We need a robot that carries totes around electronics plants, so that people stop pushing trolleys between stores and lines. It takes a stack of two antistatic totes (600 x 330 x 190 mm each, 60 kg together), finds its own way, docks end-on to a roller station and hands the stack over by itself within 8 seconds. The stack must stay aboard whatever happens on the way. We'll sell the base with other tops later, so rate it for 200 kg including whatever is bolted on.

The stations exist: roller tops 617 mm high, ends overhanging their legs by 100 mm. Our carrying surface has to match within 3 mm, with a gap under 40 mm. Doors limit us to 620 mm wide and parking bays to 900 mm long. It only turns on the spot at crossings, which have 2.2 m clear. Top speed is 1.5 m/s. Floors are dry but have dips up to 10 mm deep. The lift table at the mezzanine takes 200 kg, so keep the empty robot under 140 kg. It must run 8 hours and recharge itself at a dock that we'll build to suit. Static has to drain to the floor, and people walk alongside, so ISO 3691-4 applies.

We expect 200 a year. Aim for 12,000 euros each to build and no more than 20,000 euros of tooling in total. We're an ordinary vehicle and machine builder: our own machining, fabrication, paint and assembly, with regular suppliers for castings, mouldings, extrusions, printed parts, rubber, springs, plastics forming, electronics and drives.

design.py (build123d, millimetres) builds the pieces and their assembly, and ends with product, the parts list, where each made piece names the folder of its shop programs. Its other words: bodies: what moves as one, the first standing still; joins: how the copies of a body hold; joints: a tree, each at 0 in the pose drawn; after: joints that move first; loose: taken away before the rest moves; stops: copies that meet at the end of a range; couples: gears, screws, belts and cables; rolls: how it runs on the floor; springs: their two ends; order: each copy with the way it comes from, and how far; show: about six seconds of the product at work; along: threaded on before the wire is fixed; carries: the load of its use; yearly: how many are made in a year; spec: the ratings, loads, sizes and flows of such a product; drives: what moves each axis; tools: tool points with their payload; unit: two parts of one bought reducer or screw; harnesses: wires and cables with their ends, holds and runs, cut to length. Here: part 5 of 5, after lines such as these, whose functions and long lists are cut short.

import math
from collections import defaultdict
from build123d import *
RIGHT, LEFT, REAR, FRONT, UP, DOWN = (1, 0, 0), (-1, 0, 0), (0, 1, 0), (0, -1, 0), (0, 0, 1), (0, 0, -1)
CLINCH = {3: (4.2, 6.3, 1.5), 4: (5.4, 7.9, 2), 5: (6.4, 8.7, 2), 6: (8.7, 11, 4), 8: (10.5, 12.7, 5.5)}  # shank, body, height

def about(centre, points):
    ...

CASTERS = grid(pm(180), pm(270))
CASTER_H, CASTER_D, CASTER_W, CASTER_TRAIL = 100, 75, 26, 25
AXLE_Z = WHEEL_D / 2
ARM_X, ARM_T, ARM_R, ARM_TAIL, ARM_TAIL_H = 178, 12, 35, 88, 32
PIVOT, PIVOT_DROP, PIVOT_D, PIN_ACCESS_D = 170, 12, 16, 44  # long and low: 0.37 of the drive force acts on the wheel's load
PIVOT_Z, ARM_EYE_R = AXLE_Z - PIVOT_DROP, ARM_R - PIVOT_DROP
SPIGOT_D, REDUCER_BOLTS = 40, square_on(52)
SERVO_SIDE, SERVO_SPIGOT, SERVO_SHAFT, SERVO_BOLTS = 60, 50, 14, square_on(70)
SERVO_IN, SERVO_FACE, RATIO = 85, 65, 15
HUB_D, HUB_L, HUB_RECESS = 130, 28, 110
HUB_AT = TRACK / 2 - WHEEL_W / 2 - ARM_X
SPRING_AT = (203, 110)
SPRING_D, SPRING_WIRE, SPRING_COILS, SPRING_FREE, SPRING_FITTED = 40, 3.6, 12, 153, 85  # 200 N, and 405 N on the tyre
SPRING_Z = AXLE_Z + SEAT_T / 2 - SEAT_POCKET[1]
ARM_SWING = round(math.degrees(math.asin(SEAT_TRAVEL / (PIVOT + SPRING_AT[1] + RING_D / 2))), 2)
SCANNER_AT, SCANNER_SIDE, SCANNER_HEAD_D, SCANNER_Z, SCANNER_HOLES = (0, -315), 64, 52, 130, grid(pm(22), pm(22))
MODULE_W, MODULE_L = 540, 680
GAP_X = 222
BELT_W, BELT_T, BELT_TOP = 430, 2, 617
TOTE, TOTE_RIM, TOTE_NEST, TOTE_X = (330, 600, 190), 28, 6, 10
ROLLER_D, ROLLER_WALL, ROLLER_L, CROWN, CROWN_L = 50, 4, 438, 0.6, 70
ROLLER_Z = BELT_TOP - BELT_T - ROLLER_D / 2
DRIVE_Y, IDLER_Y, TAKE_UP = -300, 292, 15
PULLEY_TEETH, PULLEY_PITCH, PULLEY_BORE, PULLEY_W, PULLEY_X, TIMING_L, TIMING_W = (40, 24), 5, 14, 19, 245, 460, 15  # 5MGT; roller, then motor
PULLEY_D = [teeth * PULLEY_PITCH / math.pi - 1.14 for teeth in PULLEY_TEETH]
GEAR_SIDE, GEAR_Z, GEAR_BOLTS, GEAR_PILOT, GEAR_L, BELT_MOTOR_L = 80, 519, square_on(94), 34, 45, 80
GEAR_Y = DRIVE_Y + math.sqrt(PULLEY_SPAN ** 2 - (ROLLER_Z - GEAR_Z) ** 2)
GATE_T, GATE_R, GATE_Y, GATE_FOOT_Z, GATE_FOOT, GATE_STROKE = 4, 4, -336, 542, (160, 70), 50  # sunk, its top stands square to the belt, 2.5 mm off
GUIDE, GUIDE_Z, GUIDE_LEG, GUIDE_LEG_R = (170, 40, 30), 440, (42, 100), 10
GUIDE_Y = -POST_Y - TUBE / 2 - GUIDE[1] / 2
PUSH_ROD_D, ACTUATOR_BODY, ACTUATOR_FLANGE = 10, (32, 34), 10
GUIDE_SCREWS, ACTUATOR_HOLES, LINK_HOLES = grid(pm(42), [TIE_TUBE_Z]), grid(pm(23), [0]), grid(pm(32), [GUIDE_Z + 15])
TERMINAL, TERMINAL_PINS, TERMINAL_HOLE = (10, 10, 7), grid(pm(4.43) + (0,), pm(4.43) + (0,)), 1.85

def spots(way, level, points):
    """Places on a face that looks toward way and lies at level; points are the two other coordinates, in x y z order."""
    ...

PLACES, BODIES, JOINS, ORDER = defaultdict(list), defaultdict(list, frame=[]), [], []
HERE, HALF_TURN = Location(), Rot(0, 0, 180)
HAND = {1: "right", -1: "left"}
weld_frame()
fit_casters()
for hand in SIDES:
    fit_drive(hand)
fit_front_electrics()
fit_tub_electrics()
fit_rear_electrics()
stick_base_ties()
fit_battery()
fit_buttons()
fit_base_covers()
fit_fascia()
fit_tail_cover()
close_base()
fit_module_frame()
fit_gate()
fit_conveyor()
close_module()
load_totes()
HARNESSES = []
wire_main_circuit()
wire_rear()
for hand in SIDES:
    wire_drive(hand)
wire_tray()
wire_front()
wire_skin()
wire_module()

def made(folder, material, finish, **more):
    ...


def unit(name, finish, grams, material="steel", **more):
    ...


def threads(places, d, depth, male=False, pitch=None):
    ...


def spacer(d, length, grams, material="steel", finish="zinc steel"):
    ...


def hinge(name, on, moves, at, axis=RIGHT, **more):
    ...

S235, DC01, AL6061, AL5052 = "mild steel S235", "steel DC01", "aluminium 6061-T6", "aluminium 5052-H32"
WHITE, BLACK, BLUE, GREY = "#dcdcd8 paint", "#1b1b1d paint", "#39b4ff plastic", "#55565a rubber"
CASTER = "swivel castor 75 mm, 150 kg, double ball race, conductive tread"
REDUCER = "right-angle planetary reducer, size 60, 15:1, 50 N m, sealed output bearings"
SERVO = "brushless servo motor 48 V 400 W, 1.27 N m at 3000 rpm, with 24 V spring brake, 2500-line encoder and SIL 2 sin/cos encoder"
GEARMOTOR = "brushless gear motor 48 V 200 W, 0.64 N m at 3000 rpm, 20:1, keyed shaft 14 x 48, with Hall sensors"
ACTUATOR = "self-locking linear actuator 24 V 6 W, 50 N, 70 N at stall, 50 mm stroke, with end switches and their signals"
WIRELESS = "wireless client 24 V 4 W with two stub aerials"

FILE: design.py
PANEL_THREAD = threads([HERE], 22, 16, male=True, pitch=1)  # M22 x 1
PULLEY_THREAD = threads(spots(RIGHT, PULLEY_D[1] / 2 - 2, [(0, PULLEY_W / 2)]), 4, 7)
HANDS = list(enumerate(HAND.items(), 1))
TRANSFER = 220
BELT_TURN = math.degrees(TRANSFER / (ROLLER_D / 2 + BELT_T / 2)) * PULLEY_TEETH[0] / PULLEY_TEETH[1]

product = {
    "name": "Factory material transport AMR with belt module",
    "yearly": 200,
    "pieces": {
        "Chassis pan": made("chassis_pan", S235, BLACK),
        "Caster pad": made("caster_pad", S235, BLACK),
        "Pivot clevis": made("pivot_clevis", S235, BLACK),
        "Right side plate": made("right_side_plate", S235, BLACK),
        "Left side plate": made("left_side_plate", S235, BLACK),
        "Cross member": made("cross_member", S235, BLACK),
        "Fascia stay": made("fascia_stay", S235, BLACK),
        "Bumper bar": made("bumper_bar", S235, BLACK),
        "Bumper strut": made("bumper_strut", S235, BLACK),
        "Guide rod": made("guide_rod", "steel C45", "zinc steel"),
        "Stop ring": made("stop_ring", "rubber NR", "black rubber"),
        "Swing arm": made("swing_arm", S235, "#4a4d52 paint"),
        "Pivot boss": made("pivot_boss", S235, "#4a4d52 paint"),
        "Spring seat": made("spring_seat", S235, "#4a4d52 paint"),
        "Pivot pin": made("pivot_pin", "alloy steel 42CrMo4", "blackened steel"),
        "Pin keeper": made("pin_keeper", S235, "zinc steel"),
        "Wheel hub": made("wheel_hub", "steel C45", "zinc steel"),
        "Wheel tread": made("wheel_tread", "rubber NBR", "#3a3a3c rubber"),
        "Wheel washer": made("wheel_washer", S235, "zinc steel"),
        "Right wheel housing": made("right_wheel_housing", AL5052, "aluminium"),
        "Left wheel housing": made("left_wheel_housing", AL5052, "aluminium"),
        "Suspension spring": made("suspension_spring", "spring steel", "blackened steel"),
        "Spring cap": made("spring_cap", AL6061, "aluminium"),
        "Scanner plate": made("scanner_plate", AL6061, "aluminium"),
        "Camera plate": made("camera_plate", S235, BLACK),
        "Battery holder": made("battery_holder", AL5052, "aluminium"),
        "Drag strap": made("drag_strap", "rubber NR", "black rubber"),
        "Electronics tray": made("electronics_tray", AL5052, "aluminium"),
        "IO board": made("io_board", "FR4", "green"),
        "Power board": made("power_board", "FR4", "green"),
        "Control panel": made("control_panel", DC01, BLACK),
        "Button plate": made("button_plate", DC01, BLACK),
        "Charge block": made("charge_block", "acetal (POM)", "black plastic"),
        "Charge pad": made("charge_pad", "copper", "nickel"),
        "Battery strap": made("battery_strap", S235, "zinc steel"),
        "Strap pad": made("strap_pad", "foam", "black foam"),
        "Slot floor": made("slot_floor", "ABS", "#101014 plastic"),
        "Front cover": made("front_cover", "ABS", WHITE),
        "Corner pad": made("corner_pad", "rubber EPDM", GREY),
        "Bumper rail": made("bumper_rail", AL5052, "aluminium"),
        "Rear cover": made("rear_cover", "ABS", WHITE),
        "Skirt": made("skirt", "ABS", WHITE),
        "Side cover": made("side_cover", "ABS", WHITE),
        "Side diffuser": made("side_diffuser", "acrylic", BLUE),
        "Fascia": made("fascia", "ABS", "#101014 plastic"),
        "Fascia backing": made("fascia_backing", "ABS", "#101014 plastic"),
        "Cover pad": made("cover_pad", "ABS", "#101014 plastic"),
        "Right light guide": made("right_light_guide", "acrylic", BLUE),
        "Left light guide": made("left_light_guide", "acrylic", BLUE),
        "Light segment": made("light_segment", "acrylic", BLUE),
        "Lamp bezel": made("lamp_bezel", "ABS", "#26262a plastic"),
        "Tail cover": made("tail_cover", "ABS", WHITE),
        "Deck": made("deck", AL6061, "#1b1b1d anodised"),
        "Hatch": made("hatch", AL5052, "#1b1b1d anodised"),
        "Shoulder cover": made("shoulder_cover", "ABS", WHITE),
        "Frame sill": made("frame_sill", S235, BLACK),
        "Frame post": made("frame_post", S235, BLACK),
        "Frame rail": made("frame_rail", S235, BLACK),
        "Frame sleeve": made("frame_sleeve", S235, BLACK),
        "Frame tie": made("frame_tie", S235, BLACK),
        "Frame foot": made("frame_foot", S235, BLACK),
        "Module tray": made("module_tray", AL5052, "aluminium"),
        "Module board": made("module_board", "FR4", "green"),
        "Gate guide": made("gate_guide", AL6061, "aluminium"),
        "Gate rod": made("gate_rod", "hardened shaft steel", "steel"),
        "Gate": made("gate", S235, BLACK),
        "Glide strip": made("glide_strip", "acetal (POM)", "black plastic"),
        "Roller tube": made("roller_tube", S235, "blackened steel"),
        "Drive journal": made("drive_journal", S235, "blackened steel"),
        "Journal": made("journal", S235, "blackened steel"),
        "Right conveyor side": made("right_conveyor_side", AL6061, "#1b1b1d anodised"),
        "Left conveyor side": made("left_conveyor_side", AL6061, "#1b1b1d anodised"),
        "Cross bar": made("cross_bar", AL6061, "#1b1b1d anodised"),
        "Nip guard": made("nip_guard", AL6061, "#1b1b1d anodised"),
        "Slider bed": made("slider_bed", "stainless steel 304", "stainless steel"),
        "Stop buffer": made("stop_buffer", "rubber NR", "black rubber"),
        "Motor plate": made("motor_plate", S235, "zinc steel"),
        "Bearing block": made("bearing_block", AL6061, "aluminium"),
        "Tension block": made("tension_block", AL6061, "aluminium"),
        "Jack block": made("jack_block", AL6061, "aluminium"),
        "Front panel": made("front_panel", DC01, WHITE),
        "Window": made("window", "acrylic", "#101014 plastic"),
        "Rear panel": made("rear_panel", DC01, WHITE),
        "Side panel": made("side_panel", DC01, WHITE),
        "Right guard": made("right_guard", DC01, WHITE),
        "Left guard": made("left_guard", DC01, WHITE),
        "Guard stud": made("guard_stud", S235, WHITE),
        "Grommet": unit("rubber grommet 20 x 4", "black rubber", 1.5, "rubber"),
        "Lead bush": unit("push-in grommet bush 13 x 9", "black rubber", 0.7, "rubber"),
        "Short lead bush": unit("push-in grommet bush 13 x 4", "black rubber", 0.4, "rubber"),
        "Caster plate": unit(CASTER, "zinc steel", 260),
        "Caster fork": unit(CASTER, "zinc steel", 320),
        "Caster wheel": unit(CASTER, GREY, 220, "PA6"),
        "Reducer case": unit(REDUCER, "aluminium", 1300, threads=threads(spots(UP, 0, REDUCER_BOLTS), 5, 10)
                             + threads(spots(LEFT, -SERVO_FACE, about((0, -SERVO_IN), SERVO_BOLTS)), 5, 11)),
        "Reducer output": unit(REDUCER, "steel", 700, threads=threads([Pos(0, 0, HUB_AT + HUB_L - 1)], 6, 16)),
        "Reducer input": unit(REDUCER, "steel", 140),
        "Servo stator": unit(SERVO, BLACK, 950),
        "Servo brake": unit(SERVO, "aluminium", 400),
        "Servo encoder": unit(SERVO, "black plastic", 90, "PA6"),
        "Servo rotor": unit(SERVO, "steel", 400),
        "Wheel key": unit("parallel key DIN 6885 A 6 x 6 x 22", "steel", 6),
        "Pivot bush": unit("oil-filled sintered bronze flanged bush 16 x 20 x 20", "bronze", 17, "bronze"),
        "Tie mount": unit("self-adhesive cable tie mount 20 x 20", "white plastic", 1, "PA6"),
        "Ethernet switch": unit("Ethernet switch, 3 ports, 24 V 2 W", "#303236 paint", 170, "aluminium"),
        "Wireless client": unit(WIRELESS, "#303236 paint", 190, "aluminium"),
        "Aerial": unit(WIRELESS, "black plastic", 6, "ABS"),
        "Speaker": unit("warning speaker 24 V 2 W", "black plastic", 45, "ABS"),
        "Laser scanner": unit("safety laser scanner 270 degrees, 30 m, four field sets, 24 V 5 W", "#101014 plastic", 380, "aluminium",
                              threads=threads(spots(DOWN, 0, SCANNER_HOLES), 4, 8)),
        "Spacer M4x50": spacer(4, 50, 16),
        "Floor camera": unit("marker camera with 80 degree lens and ring light, USB 5 V 2 W", BLACK, 110, "aluminium"),
        "Inertial unit": unit("inertial sensor 5 V 0.3 W", "#b3261e paint", 40, "aluminium"),
        "Spacer M4x100": spacer(4, 100, 32),
        "Spacer M4x20": spacer(4, 20, 6),
        "Spacer M4x15": spacer(4, 15, 4),
        "Board standoff": {"bought": "STANDOFF M3x10"},
        "Computer": unit("fanless navigation computer 12 V 25 W", "#303236 paint", 900, "aluminium"),
        "Servo drive": unit("CAN servo drive 48 V 15 A, 35 A peak, with safe torque off, encoder output, brake output and 24 V brake release input",
                            "#303236 paint", 380, "aluminium"),
        "Short mounting rail": unit("top-hat rail EN 60715 35 x 7.5, 104 long", "zinc steel", 36),
        "Safety controller": unit("safety controller 24 V 3 W, 2 A outputs, speed monitor for two axes with sin/cos and count inputs, clips on a rail",
                                  "#e6c619 plastic", 260, "PC"),
        "Edge relay": unit("safety relay for two 8k2 contact edges, two force-guided contacts, 24 V 2 W, clips on a rail", "#e6c619 plastic", 150, "PC"),
        "Mounting rail": unit("top-hat rail EN 60715 35 x 7.5, 144 long", "zinc steel", 50),
        "Fuse holder": unit("fuse holder 14 x 51 with 30 A DC fuse, clips on a rail", "white plastic", 110, "PA6"),
        "Contactor": unit("DC contactor 60 V 50 A, 24 V coil, mirror contact, two auxiliary contacts, clips on a rail", "#8c8f94 plastic", 400, "PA6"),
        "End bracket": unit("screwless end bracket for top-hat rail EN 60715 35, 6 wide, clips on a rail", "#8c8f94 plastic", 4, "PA6"),
        "Spacer M3x10": spacer(3, 10, 2),
        "Power terminal": unit("tinned brass solder terminal M5, 85 A", "nickel", 5, "brass", threads=threads([Pos(0, 0, TERMINAL[2])], 5, 6.4)),
        "Converter 24 V": unit("DC-DC converter 48 V to 24 V 3.75 A, current limited", "aluminium", 280, "aluminium"),
        "Converter 12 V": unit("DC-DC converter 48 V to 12 V 4 A", "aluminium", 280, "aluminium"),
        "Isolator": unit("rotary isolator switch 60 V 63 A", "black plastic", 160, "PA6",
                         threads=threads([Pos(0, 0, 10)], 22, 10, male=True, pitch=1)),
        "Ring nut": unit("panel nut M22 x 1", "black plastic", 2, "PA6", threads=threads([Pos(0, 0, 5)], 22, 5, pitch=1)),
        "Isolator knob": unit("push-on knob for a 6 mm square shaft", "#c0281e plastic", 10, "PA6"),
        "Start button": unit("push button 22 mm, one make contact, 24 V 2 A", "#2e9e4f plastic", 30, "PA6", threads=PANEL_THREAD),
        "Stop button": unit("emergency stop button 22 mm, three break contacts, 24 V 2 A", "#c0281e plastic", 45, "PA6", threads=PANEL_THREAD),
        "Release switch": unit("spring-return push button 22 mm, one make contact, 24 V 2 A", "#e6c619 plastic", 30, "PA6", threads=PANEL_THREAD),
        "Rescue socket": {"bought": "JACK 5.5x2.1"},
        "Socket nut": {"bought": "ISO4035 M8x1"},
        "Terminal post": spacer(4, 10, 2.7, "brass", "brass"),
        "Battery": unit("lithium iron phosphate battery pack 48 V 37.5 Ah with BMS protection, thermistor and switched charge port", "#27467a paint",
                        19000),
        "Spacer M4x65": spacer(4, 65, 21),
        "Clinch stud": {"bought": "STUD M5x12"},
        "Safety edge": unit("safety contact edge 39 x 18, bent round both corners, with 8k2 end resistor", GREY, 290, "rubber EPDM"),
        "Rear safety edge": unit("safety contact edge 39 x 44, ends tapered to 18, with 8k2 end resistor", GREY, 490, "rubber EPDM"),
        "Side LED strip": unit("sleeved LED strip, blue, 24 V 4 W", BLUE, 24, "PVC"),
        "Front LED strip": unit("self-adhesive COB LED strip 5 x 2, blue, 24 V 5 W, in five lengths with soldered links", BLUE, 12, "silicone"),
        "Spot lamp": unit("panel lamp 22 mm, blue LED, 24 V 1 W", BLUE, 18, "PC", threads=PANEL_THREAD),
        "Dowel": {"bought": "ISO2338 8x12"},
        "Deck grommet": unit("rubber grommet 38 x 6", "black rubber", 4, "rubber"),
        "Rivet nut": unit("flush blind rivet nut M4", "zinc steel", 1.1, threads=threads([HERE], 4, 8)),
        "Belt driver": unit("brushless motor driver 48 V 5 A, 6.5 A peak", "#303236 paint", 280, "aluminium"),
        "Gate bush": unit("flanged linear ball bearing LMK16LUU, 16 x 28 x 70", "steel", 170),
        "Gate actuator": unit(ACTUATOR, "aluminium", 350, "aluminium", threads=threads(spots(UP, 0, ACTUATOR_HOLES), 4, ACTUATOR_FLANGE)),
        "Actuator rod": unit(ACTUATOR, "stainless steel", 70, threads=threads([Pos(0, 0, GATE_FOOT_Z - GUIDE_Z)], 5, 12)),
        "Optical link": unit("optical data link sensor 24 V 1 W", "black plastic", 60, "ABS"),
        "Belt gearmotor": unit(GEARMOTOR, "aluminium", 2650),
        "Gearmotor shaft": unit(GEARMOTOR, "steel", 270),
        "Conveyor belt": unit("endless antistatic conveyor belt 430 x 2 x 1341", "#1f7a5c plastic", 1400, "PVC"),
        "Bearing inner ring": {"bought": "BEARING 6202"},
        "Bearing outer ring": {"bought": "BEARING 6202"},
        "Pulley key": unit("parallel key DIN 6885 A 5 x 5 x 14", "steel", 3),
        "Roller pulley": unit("timing pulley 5MGT, 40 teeth, bore 14 with keyway", "blackened steel", 400, threads=PULLEY_THREAD),
        "Pulley": unit("timing pulley 5MGT, 24 teeth, bore 14 with keyway", "blackened steel", 125, threads=PULLEY_THREAD),
        "Timing belt": unit("timing belt 460-5MGT-15", "black rubber", 28, "rubber"),
        "Light barrier": unit("retro-reflective light barrier sensor 24 V 0.5 W", "black plastic", 25, "PBT"),
        "Reflector": unit("screw-on prism reflector 16 x 52", "#2a1416 plastic", 5, "acrylic"),
        "Side grommet": unit("rubber grommet 20 x 6", "black rubber", 2, "rubber"),
        "Shim": unit("slotted shim 20 x 20 x 1", "stainless steel", 2.4),
        "Tote": unit("antistatic stacking tote 600 x 330 x 190", "#1e1e20 plastic", 1550, "PP", prop=True),
        "Black screw M4x12": {"bought": "ISO7380 M4x12", "finish": "blackened steel"},
        "Black screw M4x8": {"bought": "ISO7380 M4x8", "finish": "blackened steel"},
        "Button screw M4x10": {"bought": "ISO7380 M4x10"},
        "Button screw M4x5": {"bought": "ISO7380 M4x5"},
        "Button screw M4x6": {"bought": "ISO7380 M4x6"},
        "Button screw M5x12": {"bought": "ISO7380 M5x12"},
        "Button screw M5x6": {"bought": "ISO7380 M5x6"},
        "Button screw M6x16": {"bought": "ISO7380 M6x16"},
        "Cap screw M3x6": {"bought": "ISO4762 M3x6"},
        "Cap screw M4x10": {"bought": "ISO4762 M4x10"},
        "Cap screw M4x12": {"bought": "ISO4762 M4x12"},
        "Cap screw M4x16": {"bought": "ISO4762 M4x16"},
        "Cap screw M4x40": {"bought": "ISO4762 M4x40"},
        "Cap screw M4x8": {"bought": "ISO4762 M4x8"},
        "Cap screw M5x10": {"bought": "ISO4762 M5x10"},
        "Cap screw M5x12": {"bought": "ISO4762 M5x12"},
        "Cap screw M5x16": {"bought": "ISO4762 M5x16"},
        "Cap screw M5x20": {"bought": "ISO4762 M5x20"},
        "Cap screw M5x50": {"bought": "ISO4762 M5x50"},
        "Cap screw M5x8": {"bought": "ISO4762 M5x8"},
        "Cap screw M6x16": {"bought": "ISO4762 M6x16"},
        "Cap screw M6x20": {"bought": "ISO4762 M6x20"},
        "Cap screw M6x40": {"bought": "ISO4762 M6x40"},
        "Cap screw M8x16": {"bought": "ISO4762 M8x16"},
        "Cap screw M8x20": {"bought": "ISO4762 M8x20"},
        "Clinch nut M4": {"bought": "CLINCH M4"},
        "Clinch nut M5": {"bought": "CLINCH M5"},
        "Clinch nut M6": {"bought": "CLINCH M6"},
        "Clinch nut M8": unit("self-clinching nut S-M8-2", "zinc steel", 4, threads=threads([Pos(0, 0, CLINCH[8][2])], 8, 7.7)),
        "Cover screw M4x8": {"bought": "ISO7380 M4x8", "finish": WHITE},
        "Jack screw": {"bought": "ISO4017 M6x55"},
        "Levelling screw": {"bought": "ISO4017 M5x30"},
        "Locknut M12": {"bought": "ISO7040 M12"},
        "Locknut M5": {"bought": "ISO7040 M5"},
        "Nut M5": {"bought": "ISO4032 M5"},
        "Nut M6": {"bought": "ISO4032 M6"},
        "Set screw M4x6": {"bought": "ISO4026 M4x6"},
        "Sunk screw M3x6": {"bought": "ISO10642 M3x6", "finish": "blackened steel"},
        "Sunk screw M4x16": {"bought": "ISO10642 M4x16", "finish": "blackened steel"},
        "Sunk screw M5x20": {"bought": "ISO10642 M5x20", "finish": "blackened steel"},
        "Sunk screw M6x16": {"bought": "ISO10642 M6x16", "finish": "blackened steel"},
        "Sunk screw M8x16": {"bought": "ISO10642 M8x16", "finish": "blackened steel"},
        "Terminal screw": {"bought": "ISO4762 M4x8"},
    },
    "bodies": dict(BODIES),
    # Clinch nuts, studs and standoffs ("press") are swaged into their sheets, and rivet nuts ("crimp") upset by a setting tool
    # Tie mounts and LED strips ("glue") are self-adhesive; screws without a locknut take locking compound
    "joins": JOINS,

    "joints": [
        *[hinge(f"{hand} suspension", "frame", f"{hand} arm", (s * (ARM_X + ARM_T / 2), -PIVOT, PIVOT_Z), range=[-ARM_SWING, ARM_SWING])
          for s, hand in HAND.items()],  # a wheel droops only over a hollow, or with the robot lifted
        *[hinge(f"{hand} wheel", f"{hand} arm", f"{hand} wheel", (s * ARM_X, 0, AXLE_Z)) for s, hand in HAND.items()],
        *[hinge(f"{hand} rotor", f"{hand} arm", f"{hand} rotor", (s * (ARM_X - SERVO_IN), -SERVO_FACE, AXLE_Z), REAR) for s, hand in HAND.items()],
        *[hinge(f"swivel {k}", "frame", f"caster fork {k}", (*at, CASTER_H - 10), UP) for k, at in enumerate(CASTERS, 1)],
        *[hinge(f"caster {k}", f"caster fork {k}", f"caster wheel {k}", (x, y + CASTER_TRAIL, CASTER_D / 2)) for k, (x, y) in enumerate(CASTERS, 1)],
        hinge("belt", "frame", "gear shaft", (GAP_X - 20, GEAR_Y, GEAR_Z)),
        hinge("drive roller", "frame", "drive roller", (0, DRIVE_Y, ROLLER_Z)),
        hinge("idler", "frame", "idler", (0, IDLER_Y, ROLLER_Z)),
        {"name": "gate", "type": "slide", "on": "frame", "moves": "gate", "at": (0, GUIDE_Y, GUIDE_Z), "axis": UP, "range": [-GATE_STROKE, 0]},
        {"name": "totes", "type": "slide", "on": "frame", "moves": "totes", "at": (TOTE_X, 0, BELT_TOP), "axis": FRONT, "range": [0, MODULE_L],
         "loose": True, "after": {"gate": -GATE_STROKE}},
    ],
    "stops": [
        *[{"joint": f"{hand} suspension", "at": -ARM_SWING, "between": [f"Spring seat-{k}", f"Stop ring-{2 * k - 1}"]} for k, (_, hand) in HANDS],
        *[{"joint": f"{hand} suspension", "at": ARM_SWING, "between": [f"Spring seat-{k}", f"Stop ring-{2 * k}"]} for k, (_, hand) in HANDS],
        {"joint": "gate", "at": 0, "between": ["Actuator rod-1", "Gate actuator-1"]},
        {"joint": "gate", "at": -GATE_STROKE, "between": ["Actuator rod-1", "Gate actuator-1"]},
    ],
    "couples": [
        *[{"follows": f"{hand} rotor", "drive": f"{hand} wheel", "ratio": s * RATIO, "between": [f"Reducer input-{k}", f"Reducer output-{k}"],
           "unit": True} for k, (s, hand) in HANDS],
        {"follows": "drive roller", "drive": "belt", "between": ["Roller pulley-1", "Pulley-1"], "belt": "Timing belt-1"},
        {"follows": "idler", "drive": "drive roller", "between": ["Roller tube-2", "Roller tube-1"], "belt": "Conveyor belt-1"},
    ],
    "springs": [{"copy": f"Suspension spring-{k}", "from": ["frame", (s * SPRING_AT[0], SPRING_AT[1], SPRING_Z + SPRING_FITTED)],
                 "to": [f"{hand} arm", (s * SPRING_AT[0], SPRING_AT[1], SPRING_Z)]} for k, (s, hand) in HANDS],
    # The drives ramp at 1 m/s2 and stop at 1.5 m/s2 at most; the casters stay down to 2.3, and the tyres grip to 2.1 with 60 kg of totes.
    # With 200 kg on the base the tyres grip to 1.4, so heavy tops set the stop to 1 m/s2.
    # The roller gets 16 N m at 0.245 m/s: conveying takes 4.7, slipping under stopped totes 12.5, which is 395 N in the toothed belt.
    # The belt runs forward only with the gate down; before the gate sinks, it backs the totes off it.
    "drives": [
        *[{"joint": f"{hand} wheel", "by": [f"Servo stator-{k}", f"Servo rotor-{k}"], "rated": 17, "peak": 45, "speed": 1200, "brake": True}
          for k, (_, hand) in HANDS],
        {"joint": "belt", "by": ["Belt gearmotor-1", "Gearmotor shaft-1"], "rated": 10, "peak": 13, "speed": 900},
        {"joint": "gate", "by": ["Gate actuator-1", "Actuator rod-1"], "rated": 50, "peak": 70, "speed": 30},
    ],
    "tools": [{"on": "Slider bed-1", "at": (0, 0, BELT_TOP), "payload_kg": 60}],
    "rolls": {"along": FRONT, "wheels": [[f"{hand} wheel", f"Wheel tread-{k}"] for k, (_, hand) in HANDS]
              + [[f"caster {k}", f"Caster wheel-{k}"] for k in range(1, 5)]},
    "carries": [{"on": ["Slider bed-1"], "newtons": 600},  # through the belt that lies on the bed
                {"on": [f"Frame foot-{k}" for k in range(1, 5)], "newtons": 1600},  # the base's 200 kg, less the module
                {"on": ["Gate-1"], "newtons": 300, "way": FRONT}],  # the belt slipping under stopped totes
    "harnesses": HARNESSES,
    "order": ORDER,
    "show": [
        {"move": {"roll": 600}, "seconds": 1.6},
        {"move": {"gate": -GATE_STROKE}, "seconds": 1.7},
        {"move": {"belt": BELT_TURN, "totes": TRANSFER}, "seconds": 1.2},
        {"move": {"belt": 0, "totes": 0}, "seconds": 1.2},
        {"move": {"gate": 0}, "seconds": 1.7},
    ],
    "spec": {"grams": 128000, "size": [None, 564, None], "volts": 48, "watts": 180, "run_hours": 8, "ip": 20},
}
